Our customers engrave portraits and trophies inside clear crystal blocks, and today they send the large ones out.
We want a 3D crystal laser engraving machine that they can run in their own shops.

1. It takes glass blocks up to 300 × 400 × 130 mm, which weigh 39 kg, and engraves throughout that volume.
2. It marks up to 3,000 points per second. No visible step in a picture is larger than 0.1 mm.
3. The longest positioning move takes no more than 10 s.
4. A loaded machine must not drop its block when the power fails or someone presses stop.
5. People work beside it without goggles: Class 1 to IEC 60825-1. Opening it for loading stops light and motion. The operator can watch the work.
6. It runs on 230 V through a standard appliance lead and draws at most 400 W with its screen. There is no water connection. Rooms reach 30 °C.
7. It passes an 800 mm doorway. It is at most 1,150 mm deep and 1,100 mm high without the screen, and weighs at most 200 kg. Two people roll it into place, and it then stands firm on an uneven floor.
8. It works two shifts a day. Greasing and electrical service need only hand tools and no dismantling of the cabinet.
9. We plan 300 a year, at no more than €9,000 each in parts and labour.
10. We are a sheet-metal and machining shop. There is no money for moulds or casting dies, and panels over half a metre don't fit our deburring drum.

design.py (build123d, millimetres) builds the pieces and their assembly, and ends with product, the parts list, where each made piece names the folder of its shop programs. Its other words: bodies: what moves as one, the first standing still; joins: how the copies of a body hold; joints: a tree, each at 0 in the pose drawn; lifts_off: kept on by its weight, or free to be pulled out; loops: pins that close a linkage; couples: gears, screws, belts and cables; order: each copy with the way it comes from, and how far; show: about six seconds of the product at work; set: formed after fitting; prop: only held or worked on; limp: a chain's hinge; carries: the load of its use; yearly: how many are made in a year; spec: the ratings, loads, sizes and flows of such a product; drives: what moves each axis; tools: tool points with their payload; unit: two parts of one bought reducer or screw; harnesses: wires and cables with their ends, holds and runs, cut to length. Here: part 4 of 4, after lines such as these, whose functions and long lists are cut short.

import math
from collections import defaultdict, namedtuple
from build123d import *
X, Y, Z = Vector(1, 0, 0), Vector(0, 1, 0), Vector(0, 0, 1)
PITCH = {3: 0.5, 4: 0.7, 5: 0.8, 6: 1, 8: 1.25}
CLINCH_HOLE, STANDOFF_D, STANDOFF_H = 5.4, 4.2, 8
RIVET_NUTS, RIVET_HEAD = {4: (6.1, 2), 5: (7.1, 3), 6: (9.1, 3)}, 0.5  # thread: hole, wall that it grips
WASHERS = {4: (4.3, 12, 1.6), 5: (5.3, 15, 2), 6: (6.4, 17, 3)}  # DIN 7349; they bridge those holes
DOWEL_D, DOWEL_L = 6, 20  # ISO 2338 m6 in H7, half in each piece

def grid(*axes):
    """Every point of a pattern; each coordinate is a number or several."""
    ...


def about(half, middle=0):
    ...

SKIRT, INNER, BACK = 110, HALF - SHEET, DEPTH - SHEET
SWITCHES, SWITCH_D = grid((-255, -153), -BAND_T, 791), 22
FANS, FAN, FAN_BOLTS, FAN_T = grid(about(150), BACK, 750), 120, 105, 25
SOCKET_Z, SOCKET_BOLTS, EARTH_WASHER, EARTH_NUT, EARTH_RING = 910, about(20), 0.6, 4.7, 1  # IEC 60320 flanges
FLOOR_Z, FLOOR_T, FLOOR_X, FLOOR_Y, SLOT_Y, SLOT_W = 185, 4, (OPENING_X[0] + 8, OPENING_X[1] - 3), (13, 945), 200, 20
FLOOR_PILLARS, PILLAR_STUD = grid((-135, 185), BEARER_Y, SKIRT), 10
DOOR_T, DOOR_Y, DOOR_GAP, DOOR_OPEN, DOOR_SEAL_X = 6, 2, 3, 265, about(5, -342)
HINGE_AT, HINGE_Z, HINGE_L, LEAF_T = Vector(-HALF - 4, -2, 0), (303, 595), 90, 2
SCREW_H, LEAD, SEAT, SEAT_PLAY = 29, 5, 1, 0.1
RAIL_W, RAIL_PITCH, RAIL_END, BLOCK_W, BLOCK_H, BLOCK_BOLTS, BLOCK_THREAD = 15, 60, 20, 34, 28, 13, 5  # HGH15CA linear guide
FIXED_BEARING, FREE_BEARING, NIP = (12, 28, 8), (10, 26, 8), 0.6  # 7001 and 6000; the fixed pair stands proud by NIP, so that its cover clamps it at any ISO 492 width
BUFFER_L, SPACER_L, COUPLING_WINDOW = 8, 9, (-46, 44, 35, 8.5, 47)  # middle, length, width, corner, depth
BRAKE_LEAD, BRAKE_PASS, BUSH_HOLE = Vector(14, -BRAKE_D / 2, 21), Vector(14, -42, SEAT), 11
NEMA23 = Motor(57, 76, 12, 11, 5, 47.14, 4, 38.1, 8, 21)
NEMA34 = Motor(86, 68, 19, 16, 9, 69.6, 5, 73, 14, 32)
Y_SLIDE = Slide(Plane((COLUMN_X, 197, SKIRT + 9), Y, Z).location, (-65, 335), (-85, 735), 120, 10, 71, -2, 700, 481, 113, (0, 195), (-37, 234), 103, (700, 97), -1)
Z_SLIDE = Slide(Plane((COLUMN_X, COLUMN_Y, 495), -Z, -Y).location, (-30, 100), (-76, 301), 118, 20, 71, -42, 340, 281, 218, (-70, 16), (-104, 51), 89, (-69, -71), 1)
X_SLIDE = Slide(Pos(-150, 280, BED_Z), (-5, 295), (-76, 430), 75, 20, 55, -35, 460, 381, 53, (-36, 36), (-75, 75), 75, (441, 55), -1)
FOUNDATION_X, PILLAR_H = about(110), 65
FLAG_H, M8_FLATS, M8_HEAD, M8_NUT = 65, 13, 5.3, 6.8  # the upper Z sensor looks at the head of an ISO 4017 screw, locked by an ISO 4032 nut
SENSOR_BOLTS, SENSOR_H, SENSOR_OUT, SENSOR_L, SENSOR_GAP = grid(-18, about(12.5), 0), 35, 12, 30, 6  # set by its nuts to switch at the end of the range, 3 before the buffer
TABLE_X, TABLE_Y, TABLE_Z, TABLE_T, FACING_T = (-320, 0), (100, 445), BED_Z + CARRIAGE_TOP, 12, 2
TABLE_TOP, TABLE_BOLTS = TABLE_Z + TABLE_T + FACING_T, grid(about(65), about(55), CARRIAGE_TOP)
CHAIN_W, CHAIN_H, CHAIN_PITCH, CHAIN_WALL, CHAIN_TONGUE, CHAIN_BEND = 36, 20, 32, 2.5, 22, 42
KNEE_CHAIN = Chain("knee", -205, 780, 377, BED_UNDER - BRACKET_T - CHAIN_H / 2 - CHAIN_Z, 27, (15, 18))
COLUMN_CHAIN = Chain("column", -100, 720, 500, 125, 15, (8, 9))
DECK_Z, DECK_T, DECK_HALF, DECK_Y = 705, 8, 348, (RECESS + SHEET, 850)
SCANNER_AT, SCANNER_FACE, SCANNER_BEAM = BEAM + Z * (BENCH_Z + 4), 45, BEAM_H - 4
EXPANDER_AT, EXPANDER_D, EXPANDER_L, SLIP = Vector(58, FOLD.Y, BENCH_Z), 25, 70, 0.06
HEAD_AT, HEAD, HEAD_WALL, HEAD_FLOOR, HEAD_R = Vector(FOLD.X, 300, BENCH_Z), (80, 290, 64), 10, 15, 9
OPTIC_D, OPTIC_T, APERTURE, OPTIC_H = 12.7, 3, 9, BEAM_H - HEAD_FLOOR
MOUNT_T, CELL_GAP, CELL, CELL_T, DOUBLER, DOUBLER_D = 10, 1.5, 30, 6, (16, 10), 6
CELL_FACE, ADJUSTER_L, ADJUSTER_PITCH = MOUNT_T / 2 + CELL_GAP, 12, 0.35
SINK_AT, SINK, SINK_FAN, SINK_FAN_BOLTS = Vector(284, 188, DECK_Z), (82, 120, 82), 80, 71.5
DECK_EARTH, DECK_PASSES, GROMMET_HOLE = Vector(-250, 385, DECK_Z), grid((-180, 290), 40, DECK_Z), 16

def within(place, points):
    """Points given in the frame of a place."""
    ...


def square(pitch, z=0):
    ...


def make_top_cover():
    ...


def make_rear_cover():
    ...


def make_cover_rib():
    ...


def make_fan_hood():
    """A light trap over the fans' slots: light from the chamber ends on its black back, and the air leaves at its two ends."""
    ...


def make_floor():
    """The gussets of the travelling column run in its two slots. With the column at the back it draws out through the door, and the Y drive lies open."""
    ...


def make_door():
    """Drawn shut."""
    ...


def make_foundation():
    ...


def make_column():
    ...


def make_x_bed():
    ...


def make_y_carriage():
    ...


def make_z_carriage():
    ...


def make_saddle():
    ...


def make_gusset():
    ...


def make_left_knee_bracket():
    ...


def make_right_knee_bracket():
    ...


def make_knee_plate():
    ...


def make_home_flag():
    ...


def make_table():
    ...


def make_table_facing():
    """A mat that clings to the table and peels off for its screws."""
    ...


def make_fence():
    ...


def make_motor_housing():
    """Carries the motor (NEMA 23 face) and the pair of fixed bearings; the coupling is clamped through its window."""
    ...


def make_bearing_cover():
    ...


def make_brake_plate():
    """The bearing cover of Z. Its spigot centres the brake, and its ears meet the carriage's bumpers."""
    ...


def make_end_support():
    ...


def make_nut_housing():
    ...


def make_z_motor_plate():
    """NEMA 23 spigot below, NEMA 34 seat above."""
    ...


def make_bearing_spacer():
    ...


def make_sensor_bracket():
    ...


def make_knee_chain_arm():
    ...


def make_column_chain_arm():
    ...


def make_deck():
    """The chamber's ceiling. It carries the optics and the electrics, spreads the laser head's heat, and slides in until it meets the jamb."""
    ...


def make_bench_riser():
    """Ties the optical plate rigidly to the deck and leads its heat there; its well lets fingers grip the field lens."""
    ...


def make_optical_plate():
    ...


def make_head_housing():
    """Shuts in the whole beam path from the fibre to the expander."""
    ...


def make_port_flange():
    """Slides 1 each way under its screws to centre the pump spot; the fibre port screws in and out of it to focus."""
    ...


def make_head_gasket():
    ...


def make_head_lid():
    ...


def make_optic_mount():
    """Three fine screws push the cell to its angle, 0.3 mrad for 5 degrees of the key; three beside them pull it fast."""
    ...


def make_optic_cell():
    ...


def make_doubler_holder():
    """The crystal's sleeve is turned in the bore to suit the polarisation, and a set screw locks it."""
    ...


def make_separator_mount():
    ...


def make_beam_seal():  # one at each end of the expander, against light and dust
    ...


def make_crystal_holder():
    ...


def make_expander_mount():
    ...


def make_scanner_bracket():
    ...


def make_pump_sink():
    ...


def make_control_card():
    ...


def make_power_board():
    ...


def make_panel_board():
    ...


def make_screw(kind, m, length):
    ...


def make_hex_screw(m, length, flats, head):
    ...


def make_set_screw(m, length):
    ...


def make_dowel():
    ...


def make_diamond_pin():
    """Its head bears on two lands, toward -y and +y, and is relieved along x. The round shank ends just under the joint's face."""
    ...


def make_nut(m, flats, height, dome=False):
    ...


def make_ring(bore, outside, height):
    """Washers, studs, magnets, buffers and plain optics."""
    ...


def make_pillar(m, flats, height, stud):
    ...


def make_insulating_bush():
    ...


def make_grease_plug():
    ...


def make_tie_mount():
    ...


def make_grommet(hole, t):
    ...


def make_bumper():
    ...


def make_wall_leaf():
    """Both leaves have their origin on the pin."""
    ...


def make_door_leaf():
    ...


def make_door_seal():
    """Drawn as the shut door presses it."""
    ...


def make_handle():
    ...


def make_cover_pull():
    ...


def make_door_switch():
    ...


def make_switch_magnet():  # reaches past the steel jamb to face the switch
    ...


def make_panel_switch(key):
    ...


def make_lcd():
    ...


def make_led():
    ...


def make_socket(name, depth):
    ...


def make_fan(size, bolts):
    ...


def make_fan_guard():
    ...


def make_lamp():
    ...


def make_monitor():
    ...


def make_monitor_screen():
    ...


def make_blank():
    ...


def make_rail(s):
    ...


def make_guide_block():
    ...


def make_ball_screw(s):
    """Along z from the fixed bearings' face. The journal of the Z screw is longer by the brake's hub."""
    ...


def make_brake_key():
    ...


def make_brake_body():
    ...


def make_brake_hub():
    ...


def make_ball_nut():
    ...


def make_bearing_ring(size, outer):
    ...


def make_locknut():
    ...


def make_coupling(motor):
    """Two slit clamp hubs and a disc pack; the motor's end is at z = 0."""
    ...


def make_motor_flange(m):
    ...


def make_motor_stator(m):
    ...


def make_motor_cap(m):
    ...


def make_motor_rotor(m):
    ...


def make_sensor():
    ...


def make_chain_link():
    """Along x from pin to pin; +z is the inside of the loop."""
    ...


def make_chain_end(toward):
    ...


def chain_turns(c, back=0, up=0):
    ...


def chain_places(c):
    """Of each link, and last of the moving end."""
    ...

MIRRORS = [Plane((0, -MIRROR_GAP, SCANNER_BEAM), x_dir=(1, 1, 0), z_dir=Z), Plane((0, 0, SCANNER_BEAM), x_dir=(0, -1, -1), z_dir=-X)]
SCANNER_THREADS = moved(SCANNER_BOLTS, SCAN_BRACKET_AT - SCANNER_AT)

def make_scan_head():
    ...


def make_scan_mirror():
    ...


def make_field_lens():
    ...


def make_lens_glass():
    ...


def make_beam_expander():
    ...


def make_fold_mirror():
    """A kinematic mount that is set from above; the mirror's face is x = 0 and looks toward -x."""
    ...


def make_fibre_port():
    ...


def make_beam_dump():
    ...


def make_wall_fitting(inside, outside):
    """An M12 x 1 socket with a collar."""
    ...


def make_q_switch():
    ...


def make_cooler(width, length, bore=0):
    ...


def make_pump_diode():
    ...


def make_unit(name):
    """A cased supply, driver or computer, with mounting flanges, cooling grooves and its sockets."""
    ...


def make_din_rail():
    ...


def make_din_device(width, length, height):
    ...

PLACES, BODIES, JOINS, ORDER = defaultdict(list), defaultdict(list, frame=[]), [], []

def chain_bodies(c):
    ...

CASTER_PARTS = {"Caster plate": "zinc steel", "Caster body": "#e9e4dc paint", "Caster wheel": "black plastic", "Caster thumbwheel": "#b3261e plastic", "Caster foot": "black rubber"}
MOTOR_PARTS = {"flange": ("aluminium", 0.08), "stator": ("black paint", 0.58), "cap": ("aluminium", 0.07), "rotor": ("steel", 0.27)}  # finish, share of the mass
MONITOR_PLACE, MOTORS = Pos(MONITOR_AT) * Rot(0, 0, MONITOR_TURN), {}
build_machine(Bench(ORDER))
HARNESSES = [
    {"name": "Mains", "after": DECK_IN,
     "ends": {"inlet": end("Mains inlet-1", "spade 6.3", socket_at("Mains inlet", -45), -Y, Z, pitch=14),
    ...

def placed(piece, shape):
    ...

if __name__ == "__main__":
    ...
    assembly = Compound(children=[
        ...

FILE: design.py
        *placed("Door seal", make_door_seal()),  # Door seal
        *placed("Key switch", make_panel_switch(key=True)),  # Key switch
        *placed("Stop switch", make_panel_switch(key=False)),  # Stop switch
        *placed("Switch nut", make_nut(SWITCH_D, 25, 3)),  # Switch nut
        *placed("Panel board", make_panel_board()),  # Panel board
        *placed("LCD", make_lcd()),  # LCD
        *placed("LED", make_led()),  # LED
        *placed("Mains inlet", make_socket("Mains inlet", 45)),  # Mains inlet
        *placed("Nut M3", make_nut(3, 5.5, 2.4)),  # Nut M3
        *placed("Monitor outlet", make_socket("Monitor outlet", 25)),  # Monitor outlet
        *placed("Video socket", make_socket("Video socket", 25)),  # Video socket
        *placed("USB socket", make_socket("USB socket", 25)),  # USB socket
        *placed("Toothed washer", make_ring(5.3, 10, EARTH_WASHER)),  # Toothed washer
        *placed("Nut M5", make_nut(5, 8, EARTH_NUT)),  # Nut M5
        *placed("Door switch", make_door_switch()),  # Door switch
        *placed("Floor pillar", make_pillar(5, 8, FLOOR_Z - SKIRT, PILLAR_STUD)),  # Floor pillar
        *placed("Tie mount", make_tie_mount()),  # Tie mount
        *placed("Foundation", make_foundation()),  # Foundation
        *placed("Y rail", make_rail(Y_SLIDE)),  # Y rail
        *placed("Guide block", make_guide_block()),  # Guide block
        *placed("Motor housing", make_motor_housing()),  # Motor housing
        *placed("Fixed bearing outer", make_bearing_ring(FIXED_BEARING, True)),  # Fixed bearing outer
        *placed("Fixed bearing inner", make_bearing_ring(FIXED_BEARING, False)),  # Fixed bearing inner
        *placed("Bearing cover", make_bearing_cover()),  # Bearing cover
        *placed("Buffer", make_ring(18, 28, BUFFER_L)),  # Buffer
        *placed("End buffer", make_ring(18, 36, BUFFER_L)),  # End buffer
        *placed("Y ball screw", make_ball_screw(Y_SLIDE)),  # Y ball screw
        *placed("Ball nut", make_ball_nut()),  # Ball nut
        *placed("Nut housing", make_nut_housing()),  # Nut housing
        *placed("Bearing spacer", make_bearing_spacer()),  # Bearing spacer
        *placed("Locknut", make_locknut()),  # Locknut
        *placed("Coupling 57", make_coupling(NEMA23)),  # Coupling 57
        *placed("Motor 57 flange", make_motor_flange(NEMA23)),  # Motor 57 flange
        *placed("Motor 57 stator", make_motor_stator(NEMA23)),  # Motor 57 stator
        *placed("Motor 57 cap", make_motor_cap(NEMA23)),  # Motor 57 cap
        *placed("Motor 57 rotor", make_motor_rotor(NEMA23)),  # Motor 57 rotor
        *placed("Free bearing outer", make_bearing_ring(FREE_BEARING, True)),  # Free bearing outer
        *placed("Free bearing inner", make_bearing_ring(FREE_BEARING, False)),  # Free bearing inner
        *placed("End support", make_end_support()),  # End support
        *placed("Sensor bracket", make_sensor_bracket()),  # Sensor bracket
        *placed("Home sensor", make_sensor()),  # Home sensor
        *placed("Sensor nut", make_nut(8, 13, 4)),  # Sensor nut
        *placed("Y carriage", make_y_carriage()),  # Y carriage
        *placed("Gusset", make_gusset()),  # Gusset
        *placed("Dowel", make_dowel()),  # Dowel
        *placed("Diamond pin", make_diamond_pin()),  # Diamond pin
        *placed("Pillar", make_pillar(5, 8, PILLAR_H, PILLAR_STUD)),  # Pillar
        *placed("Floor", make_floor()),  # Floor
        *placed("Grease plug", make_grease_plug()),  # Grease plug
        *placed("Column", make_column()),  # Column
        *placed("Cable bush", make_grommet(BUSH_HOLE, Z_SLIDE.thick)),  # Cable bush
        *placed("Z rail", make_rail(Z_SLIDE)),  # Z rail
        *placed("Brake plate", make_brake_plate()),  # Brake plate
        *placed("Brake body", make_brake_body()),  # Brake body
        *placed("Brake hub", make_brake_hub()),  # Brake hub
        *placed("Z ball screw", make_ball_screw(Z_SLIDE)),  # Z ball screw
        *placed("Brake key", make_brake_key()),  # Brake key
        *placed("Coupling 86", make_coupling(NEMA34)),  # Coupling 86
        *placed("Z motor plate", make_z_motor_plate()),  # Z motor plate
        *placed("Motor 86 flange", make_motor_flange(NEMA34)),  # Motor 86 flange
        *placed("Motor 86 stator", make_motor_stator(NEMA34)),  # Motor 86 stator
        *placed("Motor 86 cap", make_motor_cap(NEMA34)),  # Motor 86 cap
        *placed("Motor 86 rotor", make_motor_rotor(NEMA34)),  # Motor 86 rotor
        *placed("Z carriage", make_z_carriage()),  # Z carriage
        *placed("Hex screw M8x70", make_hex_screw(8, 70, M8_FLATS, M8_HEAD)),  # Hex screw M8x70
        *placed("Nut M8", make_nut(8, M8_FLATS, M8_NUT)),  # Nut M8
        *placed("Bumper", make_bumper()),  # Bumper
        *placed("Left knee bracket", make_left_knee_bracket()),  # Left knee bracket
        *placed("Right knee bracket", make_right_knee_bracket()),  # Right knee bracket
        *placed("Knee plate", make_knee_plate()),  # Knee plate
        *placed("Home flag", make_home_flag()),  # Home flag
        *placed("X bed", make_x_bed()),  # X bed
        *placed("X rail", make_rail(X_SLIDE)),  # X rail
        *placed("X ball screw", make_ball_screw(X_SLIDE)),  # X ball screw
        *placed("Saddle", make_saddle()),  # Saddle
        *placed("Table", make_table()),  # Table
        *placed("Fence", make_fence()),  # Fence
        *placed("Table facing", make_table_facing()),  # Table facing
        *placed("Column chain arm", make_column_chain_arm()),  # Column chain arm
        *placed("Chain fixed end", make_chain_end(-1)),  # Chain fixed end
        *placed("Chain link", make_chain_link()),  # Chain link
        *placed("Chain moving end", make_chain_end(1)),  # Chain moving end
        *placed("Knee chain arm", make_knee_chain_arm()),  # Knee chain arm
        *placed("Deck", make_deck()),  # Deck
        *placed("Bench riser", make_bench_riser()),  # Bench riser
        *placed("Optical plate", make_optical_plate()),  # Optical plate
        *placed("Head housing", make_head_housing()),  # Head housing
        *placed("Optic mount", make_optic_mount()),  # Optic mount
        *placed("Optic cell", make_optic_cell()),  # Optic cell
        *placed("Adjuster", make_set_screw(3, ADJUSTER_L)),  # Adjuster
        *placed("Separator mount", make_separator_mount()),  # Separator mount
        *placed("Beam dump", make_beam_dump()),  # Beam dump
        *placed("Rear mirror", make_ring(0, OPTIC_D, OPTIC_T)),  # Rear mirror
        *placed("Output mirror", make_ring(0, OPTIC_D, OPTIC_T)),  # Output mirror
        *placed("Infrared filter", make_ring(0, OPTIC_D, OPTIC_T)),  # Infrared filter
        *placed("Crystal cooler", make_cooler(30, 20)),  # Crystal cooler
        *placed("Crystal holder", make_crystal_holder()),  # Crystal holder
        *placed("Insulating bush", make_insulating_bush()),  # Insulating bush
        *placed("Doubler cooler", make_cooler(15, 15, 5)),  # Doubler cooler
        *placed("Doubler holder", make_doubler_holder()),  # Doubler holder
        *placed("Laser rod", make_ring(0, 3, 14)),  # Laser rod
        *placed("Doubling crystal", make_ring(0, DOUBLER_D - SLIP, DOUBLER[1])),  # Doubling crystal
        *placed("Q-switch", make_q_switch()),  # Q-switch
        *placed("Fibre port", make_fibre_port()),  # Fibre port
        *placed("Port flange", make_port_flange()),  # Port flange
        *placed("Port ring", make_ring(12, 18, 4)),  # Port ring
        *placed("Head socket", make_wall_fitting(HEAD_WALL + 5, 14)),  # Head socket
        *placed("Exit window", make_ring(0, OPTIC_D, OPTIC_T)),  # Exit window
        *placed("Head gasket", make_head_gasket()),  # Head gasket
        *placed("Head lid", make_head_lid()),  # Head lid
        *placed("Scanner bracket", make_scanner_bracket()),  # Scanner bracket
        *placed("Scan mirror", make_scan_mirror()),  # Scan mirror
        *placed("Scan head", make_scan_head()),  # Scan head
        *placed("Field lens", make_field_lens()),  # Field lens
        *placed("Lens glass", make_lens_glass()),  # Lens glass
        *placed("Expander mount", make_expander_mount()),  # Expander mount
        *placed("Beam expander", make_beam_expander()),  # Beam expander
        *placed("Beam seal", make_beam_seal()),  # Beam seal
        *placed("Set screw", make_set_screw(4, 6)),  # Set screw
        *placed("Fold mirror", make_fold_mirror()),  # Fold mirror
        *placed("Pump sink", make_pump_sink()),  # Pump sink
        *placed("Pump cooler", make_cooler(40, 40)),  # Pump cooler
        *placed("Pump diode", make_pump_diode()),  # Pump diode
        *placed("Pump fan", make_fan(SINK_FAN, SINK_FAN_BOLTS)),  # Pump fan
        *placed("Stage supply", make_unit("Stage supply")),  # Stage supply
        *placed("Laser supply", make_unit("Laser supply")),  # Laser supply
        *placed("Scanner supply", make_unit("Scanner supply")),  # Scanner supply
        *placed("Stepper driver", make_unit("Stepper driver")),  # Stepper driver
        *placed("RF driver", make_unit("RF driver")),  # RF driver
        *placed("Diode driver", make_unit("Diode driver")),  # Diode driver
        *placed("Cooler driver", make_unit("Cooler driver")),  # Cooler driver
        *placed("Computer", make_unit("Computer")),  # Computer
        *placed("Board standoff", make_pillar(3, 5.5, STANDOFF_H, 6)),  # Board standoff
        *placed("Control card", make_control_card()),  # Control card
        *placed("Power board", make_power_board()),  # Power board
        *placed("DIN rail", make_din_rail()),  # DIN rail
        *placed("Breaker", make_din_device(36, 82, 76)),  # Breaker
        *placed("Safety relay", make_din_device(22.5, 98, 114)),  # Safety relay
        *placed("Fuse holder", make_din_device(18, 78, 60)),  # Fuse holder
        *placed("Earth screw", make_screw("Button", 5, 10)),  # Earth screw
        *placed("Grommet", make_grommet(GROMMET_HOLE, DECK_T)),  # Grommet
        *placed("Lamp", make_lamp()),  # Lamp
        *placed("Rear cover", make_rear_cover()),  # Rear cover
        *placed("Cover rib", make_cover_rib()),  # Cover rib
        *placed("Cover pull", make_cover_pull()),  # Cover pull
        *placed("Fan hood", make_fan_hood()),  # Fan hood
        *placed("Fan", make_fan(FAN, FAN_BOLTS)),  # Fan
        *placed("Fan guard", make_fan_guard()),  # Fan guard
        *placed("Nut M4", make_nut(4, 7, 3.2)),  # Nut M4
        *placed("Top cover", make_top_cover()),  # Top cover
        *placed("Wall leaf", make_wall_leaf()),  # Wall leaf
        *placed("Door", make_door()),  # Door
        *placed("Door magnet", make_ring(0, 15, 2)),  # Door magnet
        *placed("Switch magnet", make_switch_magnet()),  # Switch magnet
        *placed("Handle", make_handle()),  # Handle
        *placed("Door leaf", make_door_leaf()),  # Door leaf
        *placed("Dome nut", make_nut(4, 7, 3.2, dome=True)),  # Dome nut
        *placed("Monitor", make_monitor()),  # Monitor
        *placed("Monitor screen", make_monitor_screen()),  # Monitor screen
        *placed("Blank", make_blank()),  # Blank
        *placed("Washer M4", make_ring(*WASHERS[4])),  # Washer M4
        *placed("Washer M5", make_ring(*WASHERS[5])),  # Washer M5
        *placed("Washer M6", make_ring(*WASHERS[6])),  # Washer M6
        *placed("Button screw M3x6", make_screw("Button", 3, 6)),  # Button screw M3x6
        *placed("Button screw M3x10", make_screw("Button", 3, 10)),  # Button screw M3x10
        *placed("Button screw M4x8", make_screw("Button", 4, 8)),  # Button screw M4x8
        *placed("Button screw M4x10", make_screw("Button", 4, 10)),  # Button screw M4x10
        *placed("Button screw M4x12", make_screw("Button", 4, 12)),  # Button screw M4x12
        *placed("Button screw M4x35", make_screw("Button", 4, 35)),  # Button screw M4x35
        *placed("Button screw M5x12", make_screw("Button", 5, 12)),  # Button screw M5x12
        *placed("Cap screw M3x12", make_screw("Cap", 3, 12)),  # Cap screw M3x12
        *placed("Cap screw M3x16", make_screw("Cap", 3, 16)),  # Cap screw M3x16
        *placed("Cap screw M3x20", make_screw("Cap", 3, 20)),  # Cap screw M3x20
        *placed("Cap screw M4x8", make_screw("Cap", 4, 8)),  # Cap screw M4x8
        *placed("Cap screw M4x10", make_screw("Cap", 4, 10)),  # Cap screw M4x10
        *placed("Cap screw M4x12", make_screw("Cap", 4, 12)),  # Cap screw M4x12
        *placed("Cap screw M4x16", make_screw("Cap", 4, 16)),  # Cap screw M4x16
        *placed("Cap screw M4x30", make_screw("Cap", 4, 30)),  # Cap screw M4x30
        *placed("Cap screw M5x16", make_screw("Cap", 5, 16)),  # Cap screw M5x16
        *placed("Cap screw M5x18", make_screw("Cap", 5, 18)),  # Cap screw M5x18
        *placed("Cap screw M5x20", make_screw("Cap", 5, 20)),  # Cap screw M5x20
        *placed("Cap screw M5x40", make_screw("Cap", 5, 40)),  # Cap screw M5x40
        *placed("Cap screw M5x50", make_screw("Cap", 5, 50)),  # Cap screw M5x50
        *placed("Cap screw M5x60", make_screw("Cap", 5, 60)),  # Cap screw M5x60
        *placed("Cap screw M6x12", make_screw("Cap", 6, 12)),  # Cap screw M6x12
        *placed("Cap screw M6x16", make_screw("Cap", 6, 16)),  # Cap screw M6x16
        *placed("Cap screw M6x20", make_screw("Cap", 6, 20)),  # Cap screw M6x20
        *placed("Cap screw M6x25", make_screw("Cap", 6, 25)),  # Cap screw M6x25
        *placed("Cap screw M6x30", make_screw("Cap", 6, 30)),  # Cap screw M6x30
        *placed("Cap screw M8x25", make_screw("Cap", 8, 25)),  # Cap screw M8x25
        *placed("Flat screw M4x12", make_screw("Flat", 4, 12)),  # Flat screw M4x12
    ])


def made(material, finish, *names):
    return {n: {"folder": n.lower().replace(" ", "_"), "material": material, "finish": finish} for n in names}


def bought(name, material, finish, grams=None, threads=()):
    return {"bought": name, "material": material, "finish": finish, **({"grams": grams} if grams else {}), **({"threads": list(threads)} if threads else {})}


def threads(d, points, way, length, male=False, pitch=None):
    return [{"male": male, "d": d, "pitch": pitch or PITCH[d], "from": list(p), "to": list(p + way * length)} for p in points]


ALU, STEEL, WHITE, BLACK, ANODISED = "aluminium 6061-T6", "steel C45", "#f4f4f8 paint", "#151515 paint", "#161618 anodised aluminium"
GUIDE, BALL_SCREW = "linear guide HGH15CA, rail and sealed blocks", "ball screw SFU1605 C5 with flanged nut, ends machined"
SCANNER = "scan head 10 mm 532 nm with two galvanometer servo motors, XY2-100, 15 V 45 W"
SLIDES = {"Y": (Y_SLIDE, "frame", "column", Y), "Z": (Z_SLIDE, "column", "knee", Z), "X": (X_SLIDE, "knee", "table", X)}
STEPPERS = {57: ("stepper motor NEMA 23 x 76, 1.8 N m, 3 A", 1050), 86: ("stepper motor NEMA 34 x 68, 3.4 N m, 4 A", 1800)}
ORIGIN, CHAINS = [Vector()], (KNEE_CHAIN, COLUMN_CHAIN)
# The stage homes down, back and to the right, away from lens and door. From the blank's size, entered before each job, the controller
# keeps its top under z = 686 and its front behind y = 15: for 300 x 400 x 130 that is Z up to 57 and Y from -30.
HOME = (X_SLIDE.travel[1], Y_SLIDE.travel[1], Z_SLIDE.travel[0])


def travel(start, end, seconds, count, scan=0):
    steps = []
    for k in range(1, count + 1):
        x, y, z = (a + (b - a) * k / count for a, b in zip(start, end))
        swing = scan * (k < count)
        move = {"X": x, "Y": y, "Z": z, "mirror 1": swing * (-1) ** k, "mirror 2": swing * (2 * k / count - 1)}
        for c in CHAINS:
            turns = zip(chain_bodies(c)[1:], chain_turns(c, y, z * (c is KNEE_CHAIN)), chain_turns(c))
            move |= {link: now - drawn for pin, (link, now, drawn) in enumerate(turns) if pin not in c.slack_pins}
        steps.append({"move": move, "seconds": seconds / count, "steady": True, "light": bool(scan)})
    return steps


product = {
    "name": "3D crystal laser engraving machine",
    "yearly": 300,
    "pieces": {
        **made("mild steel S235", BLACK, "Base side", "Base front", "Base rear", "Bearer", "Caster pad"),
        **made("mild steel S235", WHITE, "Hinge post", "Latch post", "Rear post", "Post foot", "Deck rail"),
        **made("mild steel S235", "blackened steel", "Foundation"),
        **made("steel DC01", WHITE, "Left wall", "Right wall", "Fascia", "Recess rim", "Jamb", "Rear header", "Floor ledge", "Vent baffle", "Top cover", "Rear cover", "Cover rib"),
        **made("steel DC01", BLACK, "Belly pan", "Sensor bracket", "Home flag", "Knee chain arm", "Column chain arm"),
        **made("aluminium 5052-H32", WHITE, "Floor"),
        **made("aluminium 5052-H32", BLACK, "Fan hood"),
        **made("acrylic", "#0d0a0a plastic", "Door", "Window", "Band"),  # door and windows: 532 and 1064 nm filter grade
        **made(ALU, ANODISED, "Column", "X bed", "Y carriage", "Z carriage", "Saddle", "Gusset", "Left knee bracket", "Right knee bracket", "Knee plate", "Table", "Fence"),
        **made(ALU, ANODISED, "Motor housing", "Bearing cover", "Brake plate", "End support", "Nut housing", "Z motor plate"),
        **made(ALU, ANODISED, "Optical plate", "Head housing", "Head lid", "Port flange", "Optic mount", "Optic cell", "Separator mount", "Expander mount", "Scanner bracket", "Bench riser"),
        **made(ALU, "aluminium", "Deck"),
        **made("aluminium 6063-T6", "aluminium", "Pump sink"),
        **made("copper", "gold", "Crystal holder", "Doubler holder"),
        **made("free-cutting steel 11SMnPb30", "blackened steel", "Bearing spacer"),
        **made("silicone", "grey rubber", "Head gasket"),
        **made("silicone", "black rubber", "Table facing", "Beam seal"),
        **made("FR4", "green", "Control card", "Power board", "Panel board"),
        **{n: {"bought": {"Cap": "ISO4762", "Button": "ISO7380", "Flat": "ISO10642", "Hex": "ISO4017"}[n.split()[0]] + " " + n.split()[2], **({"finish": "zinc steel"} if "Button" in n else {})} for n in PLACES if " screw M" in n},
        **{n: {"bought": "ISO4032 " + n.split()[1]} for n in PLACES if n.startswith("Nut M")},
        "Dome nut": {"bought": "DIN1587 M4"}, "Sensor nut": {"bought": "ISO4035 M8x1"}, "Clinch nut": {"bought": "CLINCH M4"},
        "Window stud": {"bought": "STUD M3x10"}, "Earth stud": {"bought": "STUD M5x15"}, "Panel standoff": {"bought": "STANDOFF M3x8"},
        "Set screw": {"bought": "ISO4026 M4x6"}, "Earth screw": {"bought": "ISO7380 M5x10"},
        "Door magnet": {"bought": "MAGNET 15x2"}, "Dowel": {"bought": f"ISO2338 {DOWEL_D}x{DOWEL_L}"},
        "Diamond pin": bought(f"diamond locating pin {DOWEL_D} x {DOWEL_L}, hardened and ground, shank u6, head e7", "bearing steel 100Cr6", "steel"),
        **{f"Washer M{m}": bought("heavy washer DIN 7349, {} x {} x {}".format(*size), "mild steel S235", "zinc steel") for m, size in WASHERS.items()},
        "Adjuster": bought("fine adjusting screw M3 x 0.35 x 12 with hexagon socket", "stainless steel 303", "stainless steel", None, threads(3, ORIGIN, -Z, ADJUSTER_L, True, ADJUSTER_PITCH)),
        "Insulating bush": bought("insulating shoulder washer M3, flange 7 x 2", "PPS-GF40", "black plastic"),
        **{f"Rivet nut M{m}": {**bought(f"knurled rivet nut M{m} with small head", "cold-heading steel C10C", "zinc steel", None, threads(m, [-Z * (wall + 1)], -Z, 1.25 * m)), "set": True} for m, (_, wall) in RIVET_NUTS.items()},
        "Flange nut": bought("flange lock nut M3, flange 8", "cold-heading steel C10C", "zinc steel", None, threads(3, ORIGIN, Z, 4)),
        "Free bearing outer": {"bought": "BEARING 6000"}, "Free bearing inner": {"bought": "BEARING 6000"},
        **{f"Fixed bearing {ring}": bought("angular contact ball bearing 7001, 12 x 28 x 8, matched back to back, light preload", "bearing steel 100Cr6", "steel", grams) for ring, grams in (("outer", 14), ("inner", 7))},
        **{f"{axis} rail": bought(GUIDE, "bearing steel 100Cr6", "nickel") for axis in SLIDES},
        "Guide block": bought(GUIDE, "bearing steel 100Cr6", "nickel", 180, threads(4, square(2 * BLOCK_BOLTS, BLOCK_H), -Z, BLOCK_THREAD)),
        **{f"{axis} ball screw": bought(BALL_SCREW, "bearing steel 100Cr6", "chrome", None, threads(12, [Z * -35], Z, 14, True, 1)) for axis in SLIDES},
        "Ball nut": bought(BALL_SCREW, "bearing steel 100Cr6", "chrome", 200),
        "Locknut": bought("self-locking hexagon bearing locknut M12 x 1, 17 across flats", STEEL, "steel", None, threads(12, ORIGIN, Z, 8, pitch=1)),
        **{f"Coupling {m.frame}": bought(f"disc coupling 30 x 30 with clamp hubs, bores {m.shaft} and 10", ALU, "aluminium", 50) for m in (NEMA23, NEMA34)},
        **{f"Motor {frame} {part}": bought(name, STEEL, finish, round(grams * share)) for frame, (name, grams) in STEPPERS.items() for part, (finish, share) in MOTOR_PARTS.items()},
        **{f"Brake {part}": bought("power-off holding brake 56 x 18, 1.2 N m, 24 V 7 W, bore 12", STEEL, "blackened steel", grams) for part, grams in (("body", 240), ("hub", 40))},
        "Brake key": bought("parallel key DIN 6885 A 4 x 4 x 14", STEEL, "steel"),
        "Buffer": bought("polyurethane buffer ring 18 x 28 x 8, 90 Shore A", "TPU", "black rubber"),
        "End buffer": bought("polyurethane buffer ring 18 x 36 x 8, 90 Shore A", "TPU", "black rubber"),
        "Bumper": bought("polyurethane bumper 24 x 16 x 6, 90 Shore A", "TPU", "black rubber"),
        "Home sensor": bought("inductive proximity sensor M8 NPN, 6 mm on all metals, 24 V 0.2 W, with lead", "brass C360", "chrome", 15, threads(8, [Z * -3], -Z, SENSOR_L - 3, True, 1)),
        **{n: bought("energy chain 16 x 29, pitch 32, with snap-open covers and end brackets", "PA6", "#222224 plastic") for n in ("Chain fixed end", "Chain link", "Chain moving end")},
        **{n: bought(f"hexagon standoff M5 x {h}, male-female", STEEL, "zinc steel", None, threads(5, ORIGIN, -Z, PILLAR_STUD, True) + threads(5, [Z * h], -Z, 10)) for n, h in (("Pillar", PILLAR_H), ("Floor pillar", FLOOR_Z - SKIRT))},
        "Board standoff": bought("hexagon standoff M3 x 8, male-female", "brass C360", "brass", None, threads(3, ORIGIN, -Z, 6, True) + threads(3, [Z * STANDOFF_H], -Z, 6)),
        "Toothed washer": bought("toothed lock washer DIN 6798 A 5.3", "spring steel", "zinc steel"),
        "Tie mount": bought("adhesive cable tie mount 19 x 19", "PA6", "white plastic"),
        "Grommet": bought("rubber grommet for a 16 hole", "rubber EPDM", "black rubber"),
        "Grease plug": bought("blanking grommet for a 40 hole", "rubber EPDM", "white rubber"),
        "Cover pull": bought("recessed pull 120 x 38, closed back", "ABS", "white plastic"),
        "Cable bush": bought("rubber sleeve grommet for an 11 hole", "rubber EPDM", "black rubber"),
        "Door seal": bought("soft sponge rubber strip 10 x 3, self-adhesive, pressed to 2", "rubber EPDM", "black rubber"),
        **{n: bought("levelling caster size 60, 250 kg", material, finish, grams) for (n, finish), material, grams in zip(CASTER_PARTS.items(), (STEEL, "aluminium A380", "PA6", "PA6", "rubber NBR"), (220, 260, 50, 20, 110))},
        **{n: bought("lift-off hinge 90 mm, 270 degrees", "stainless steel 304", "stainless steel") for n in ("Wall leaf", "Door leaf")},
        "Handle": bought("bar handle, 96 centres", ALU, "aluminium", None, threads(4, grid(0, 0, about(48)), -Y, 10)),
        "Door switch": bought("coded magnetic safety switch, two channels, 24 V, M8 socket", "PBT-GF30", "black plastic", 35),
        "Switch magnet": bought("coded actuator magnet 26 x 36 x 13", "PBT-GF30", "black plastic", 20),
        "Key switch": bought("key switch 22 mm with plug socket, key free only when off, 24 V 3 A", "stainless steel 304", "chrome", 45, threads(SWITCH_D, ORIGIN, -Z, 18, True, 1)),

        "Stop switch": bought("latching stop button 22 mm with plug socket, two break contacts, 24 V 3 A", "stainless steel 304", "chrome", 40, threads(SWITCH_D, ORIGIN, -Z, 18, True, 1)),
        "Switch nut": bought("panel nut M22 x 1", "brass C360", "nickel", None, threads(SWITCH_D, ORIGIN, Z, 3, pitch=1)),
        "LCD": bought("3.2 inch TFT display module, SPI, 3.3 V 0.3 W", "glass", "#2b2a55 plastic", 35),
        "LED": bought("red LED 3 mm on a spacer", "acrylic", "#d02020 plastic"),
        "Mains inlet": bought("IEC C14 inlet with two-pole switch, filter and 6 A fuse, 250 V", "PA6 V0", "black plastic", 70),
        "Monitor outlet": bought("IEC C13 outlet, 250 V 10 A", "PA6 V0", "black plastic", 15),
        "Video socket": bought("HDMI panel coupler", "ABS", "black plastic", 15),
        "USB socket": bought("USB-A panel coupler", "ABS", "black plastic", 15),
        "Fan": bought("fan 120 x 25, 24 V 4 W", "PBT-GF30", "black plastic", 160),
        "Pump fan": bought("fan 80 x 25, 24 V 3.6 W", "PBT-GF30", "black plastic", 85),
        "Fan guard": bought("wire finger guard 120", STEEL, "chrome", 35),
        "Lamp": bought("LED light bar 300, 8 high, 24 V 4 W", "PC", "white plastic", 60),
        "Monitor": bought("19 inch monitor, 230 V 20 W", "ABS", "#141416 plastic", 2000),
        "Monitor screen": bought("19 inch monitor, 230 V 20 W", "glass", "#33333c plastic", 700),
        "Blank": {**bought("K9 crystal blank 80 x 50 x 50", "glass", "clear", 500), "prop": True},
        "Scan head": bought(SCANNER, ALU, "#2a7fb8 paint", 1800, threads(5, SCANNER_THREADS, -X, 10) + threads(85, ORIGIN, Z, 6, pitch=1)),
        "Scan mirror": bought(SCANNER, STEEL, "chrome", 10),
        "Field lens": bought("f-theta lens 100 mm 532 nm, M85 x 1", ALU, ANODISED, 220, threads(85, ORIGIN, Z, 6, True, 1)),
        "Lens glass": bought("f-theta lens 100 mm 532 nm, M85 x 1", "glass", "clear", 180),
        "Beam expander": bought("beam expander 8x 532 nm", ALU, ANODISED, 70),
        "Fold mirror": bought("lockable top-adjusted kinematic mount with 20 mm mirror, 532 nm", ALU, ANODISED, 45),
        "Rear mirror": bought("mirror 12.7, reflects 1064 nm, passes 808 nm", "glass", "clear"),
        "Output mirror": bought("output coupler 12.7, concave R300, 1064 nm", "glass", "clear"),
        "Infrared filter": bought("45 degree harmonic separator 12.7, passes 532 nm, reflects 808 and 1064 nm", "glass", "clear"),
        "Beam dump": bought("cone beam trap M12 x 1", ALU, ANODISED, None, threads(12, ORIGIN, -Z, HEAD_WALL, True, 1)),
        "Exit window": bought("coated window 12.7, 532 nm", "glass", "clear"),
        "Laser rod": bought("Nd:YAG rod 3 x 14", "glass", "clear"),
        "Doubling crystal": bought("KTP crystal 3 x 3 x 8, type II, in a copper sleeve 6 x 10", "copper", "gold"),
        "Q-switch": bought("acousto-optic Q-switch 80 MHz", ALU, "aluminium", 60),
        "Fibre port": bought("SMA905 fibre port with collimating and focusing lenses", "brass C360", "nickel", 25, threads(12, [Z * 8], -Z, 18, True, 1)),
        "Port ring": bought("knurled lock ring M12 x 1", "brass C360", "nickel", None, threads(12, ORIGIN, Z, 4, pitch=1)),
        "Head socket": bought("sealed panel socket M12, 8 pins", "brass C360", "nickel", 15, threads(12, ORIGIN, -Z, HEAD_WALL, True, 1)),
        "Crystal cooler": bought("thermoelectric cooler 30 x 20 with thermistor, 12 V 3.3 A, Qmax 24 W", "glass", "white plastic", 9),
        "Doubler cooler": bought("thermoelectric cooler 15 x 15 with centre hole and thermistor, 3.5 V 2 A, Qmax 4 W", "glass", "white plastic", 3),
        "Pump cooler": bought("thermoelectric cooler 40 x 40 with thermistor, 15 V 10 A, Qmax 85 W", "glass", "white plastic", 25),
        "Pump diode": bought("fibre-coupled laser diode 808 nm with screw terminals, 6 V 8 A", "copper", "gold", 180),
        "Stage supply": bought("enclosed power supply 230 V to 24 V 200 W", ALU, "aluminium", 660),
        "Laser supply": bought("enclosed power supply 230 V to 12 V 150 W", ALU, "aluminium", 480),
        "Scanner supply": bought("enclosed power supply 230 V to +-15 V 60 W", ALU, "aluminium", 400),
        "Stepper driver": bought("microstepping driver DM542 with alarm output, 24 V 4.2 A", ALU, "black paint", 280),
        "RF driver": bought("Q-switch RF driver 80 MHz, 24 V 28 W", ALU, "aluminium", 300),
        "Diode driver": bought("laser diode driver, 12 V in, 10 A out", ALU, ANODISED, 350),
        "Cooler driver": bought("three-channel temperature controller, 12 V 5 A in, 5 A and 2 x 1.5 A out", ALU, ANODISED, 300),
        "Computer": bought("fanless computer, 24 V 24 W", ALU, "dark grey paint", 900),
        "DIN rail": bought("top-hat rail 35 x 7.5 x 120", "galvanised steel DX51D", "zinc steel"),
        "Breaker": bought("two-pole circuit breaker C6, 230 V 6 A", "PA6 V0", "light grey plastic", 220),
        "Safety relay": bought("two-channel safety relay with monitored start, 24 V, redundant force-guided contacts 6 A DC", "PA6 V0", "#e8c21c plastic", 190),
        "Fuse holder": bought("two-pole rail fuse holder with 6 A fuses 5 x 20", "PA6 V0", "light grey plastic", 50),
    },
    "bodies": dict(BODIES),
    "joins": JOINS,
    "joints": [
        *[{"name": axis, "type": "slide", "on": on, "moves": moves, "at": list(within(s.at, [(s.nut, s.gauge, RAIL_W)])[0]), "axis": list(way), "range": list(s.travel)} for axis, (s, on, moves, way) in SLIDES.items()],
        *[{"name": f"{axis} screw", "type": "hinge", "on": on, "moves": f"{axis} screw", "at": list(within(s.at, [(-FIXED_BEARING[2], 0, SCREW_H)])[0]), "axis": list(way)} for axis, (s, on, _, way) in SLIDES.items()],
        *[{"name": f"mirror {k}", "type": "hinge", "on": "frame", "moves": f"mirror {k}", "at": list(SCANNER_AT + m.origin + m.z_dir * 30), "axis": list(m.z_dir), "range": [-10, 10]} for k, m in enumerate(MIRRORS, 1)],
        {"name": "door", "type": "hinge", "on": "frame", "moves": "door", "at": list(HINGE_AT + Z * HINGE_Z[0]), "axis": [0, 0, 1], "range": [-3, DOOR_OPEN], "lifts_off": True},
        *[{"name": link, "type": "hinge", "on": before, "moves": link, "at": list(place.position), "axis": [-1, 0, 0], "range": [-turn, CHAIN_BEND - turn], "limp": True}
          for c in CHAINS for before, link, place, turn in zip(chain_bodies(c), chain_bodies(c)[1:], chain_places(c), chain_turns(c))],
    ],
    "loops": [{"between": chain_bodies(c)[-2:], "at": list(chain_places(c)[-1].position), "axis": [1, 0, 0]} for c in CHAINS],
    "couples": [{"follows": f"{axis} screw", "drive": axis, "ratio": -360 / LEAD, "between": [f"{axis} ball screw-1", f"Ball nut-{k}"], "unit": True} for k, axis in enumerate(SLIDES, 1)],
    # Thrust is 0.9 x 2 pi x torque / lead: 0.6 and 1.3 N m at speed, 1.2 and 2.4 N m when creeping.
    "drives": [
        *[{"joint": axis, "by": [MOTORS[axis][1], MOTORS[axis][3]], "rated": rated, "peak": peak, "speed": speed, "brake": axis == "Z"}
          for axis, rated, peak, speed in (("Y", 680, 1350, 50), ("Z", 1450, 2700, 25), ("X", 680, 1350, 50))],
        *[{"joint": f"mirror {k}", "by": ["Scan head-1", f"Scan mirror-{k}"], "rated": 0.02, "peak": 0.08, "speed": 3000} for k in (1, 2)],
    ],
    # The payload is glass that fills the whole engraving volume, 300 x 400 x 130.
    "tools": [{"on": "Table facing-1", "at": [sum(TABLE_X) / 2, sum(TABLE_Y) / 2, TABLE_TOP], "payload_kg": 39}],
    "carries": [{"on": ["Table facing-1"], "newtons": 390}],
    "harnesses": HARNESSES,
    "order": ORDER,
    "show": [
        *travel((0, 0, 0), HOME, 1.5, 28),
        *travel(HOME, (0, 0, 81), 1.8, 28),
        *travel((0, 0, 81), (0, 0, 54), 2, 12, scan=5),
        *travel((0, 0, 54), (0, 0, 0), 0.4, 5),
        {"move": {"door": DOOR_OPEN}, "seconds": 1.2},
    ],
    "spec": {"grams": 155000, "volts": 230, "watts": 400},
}
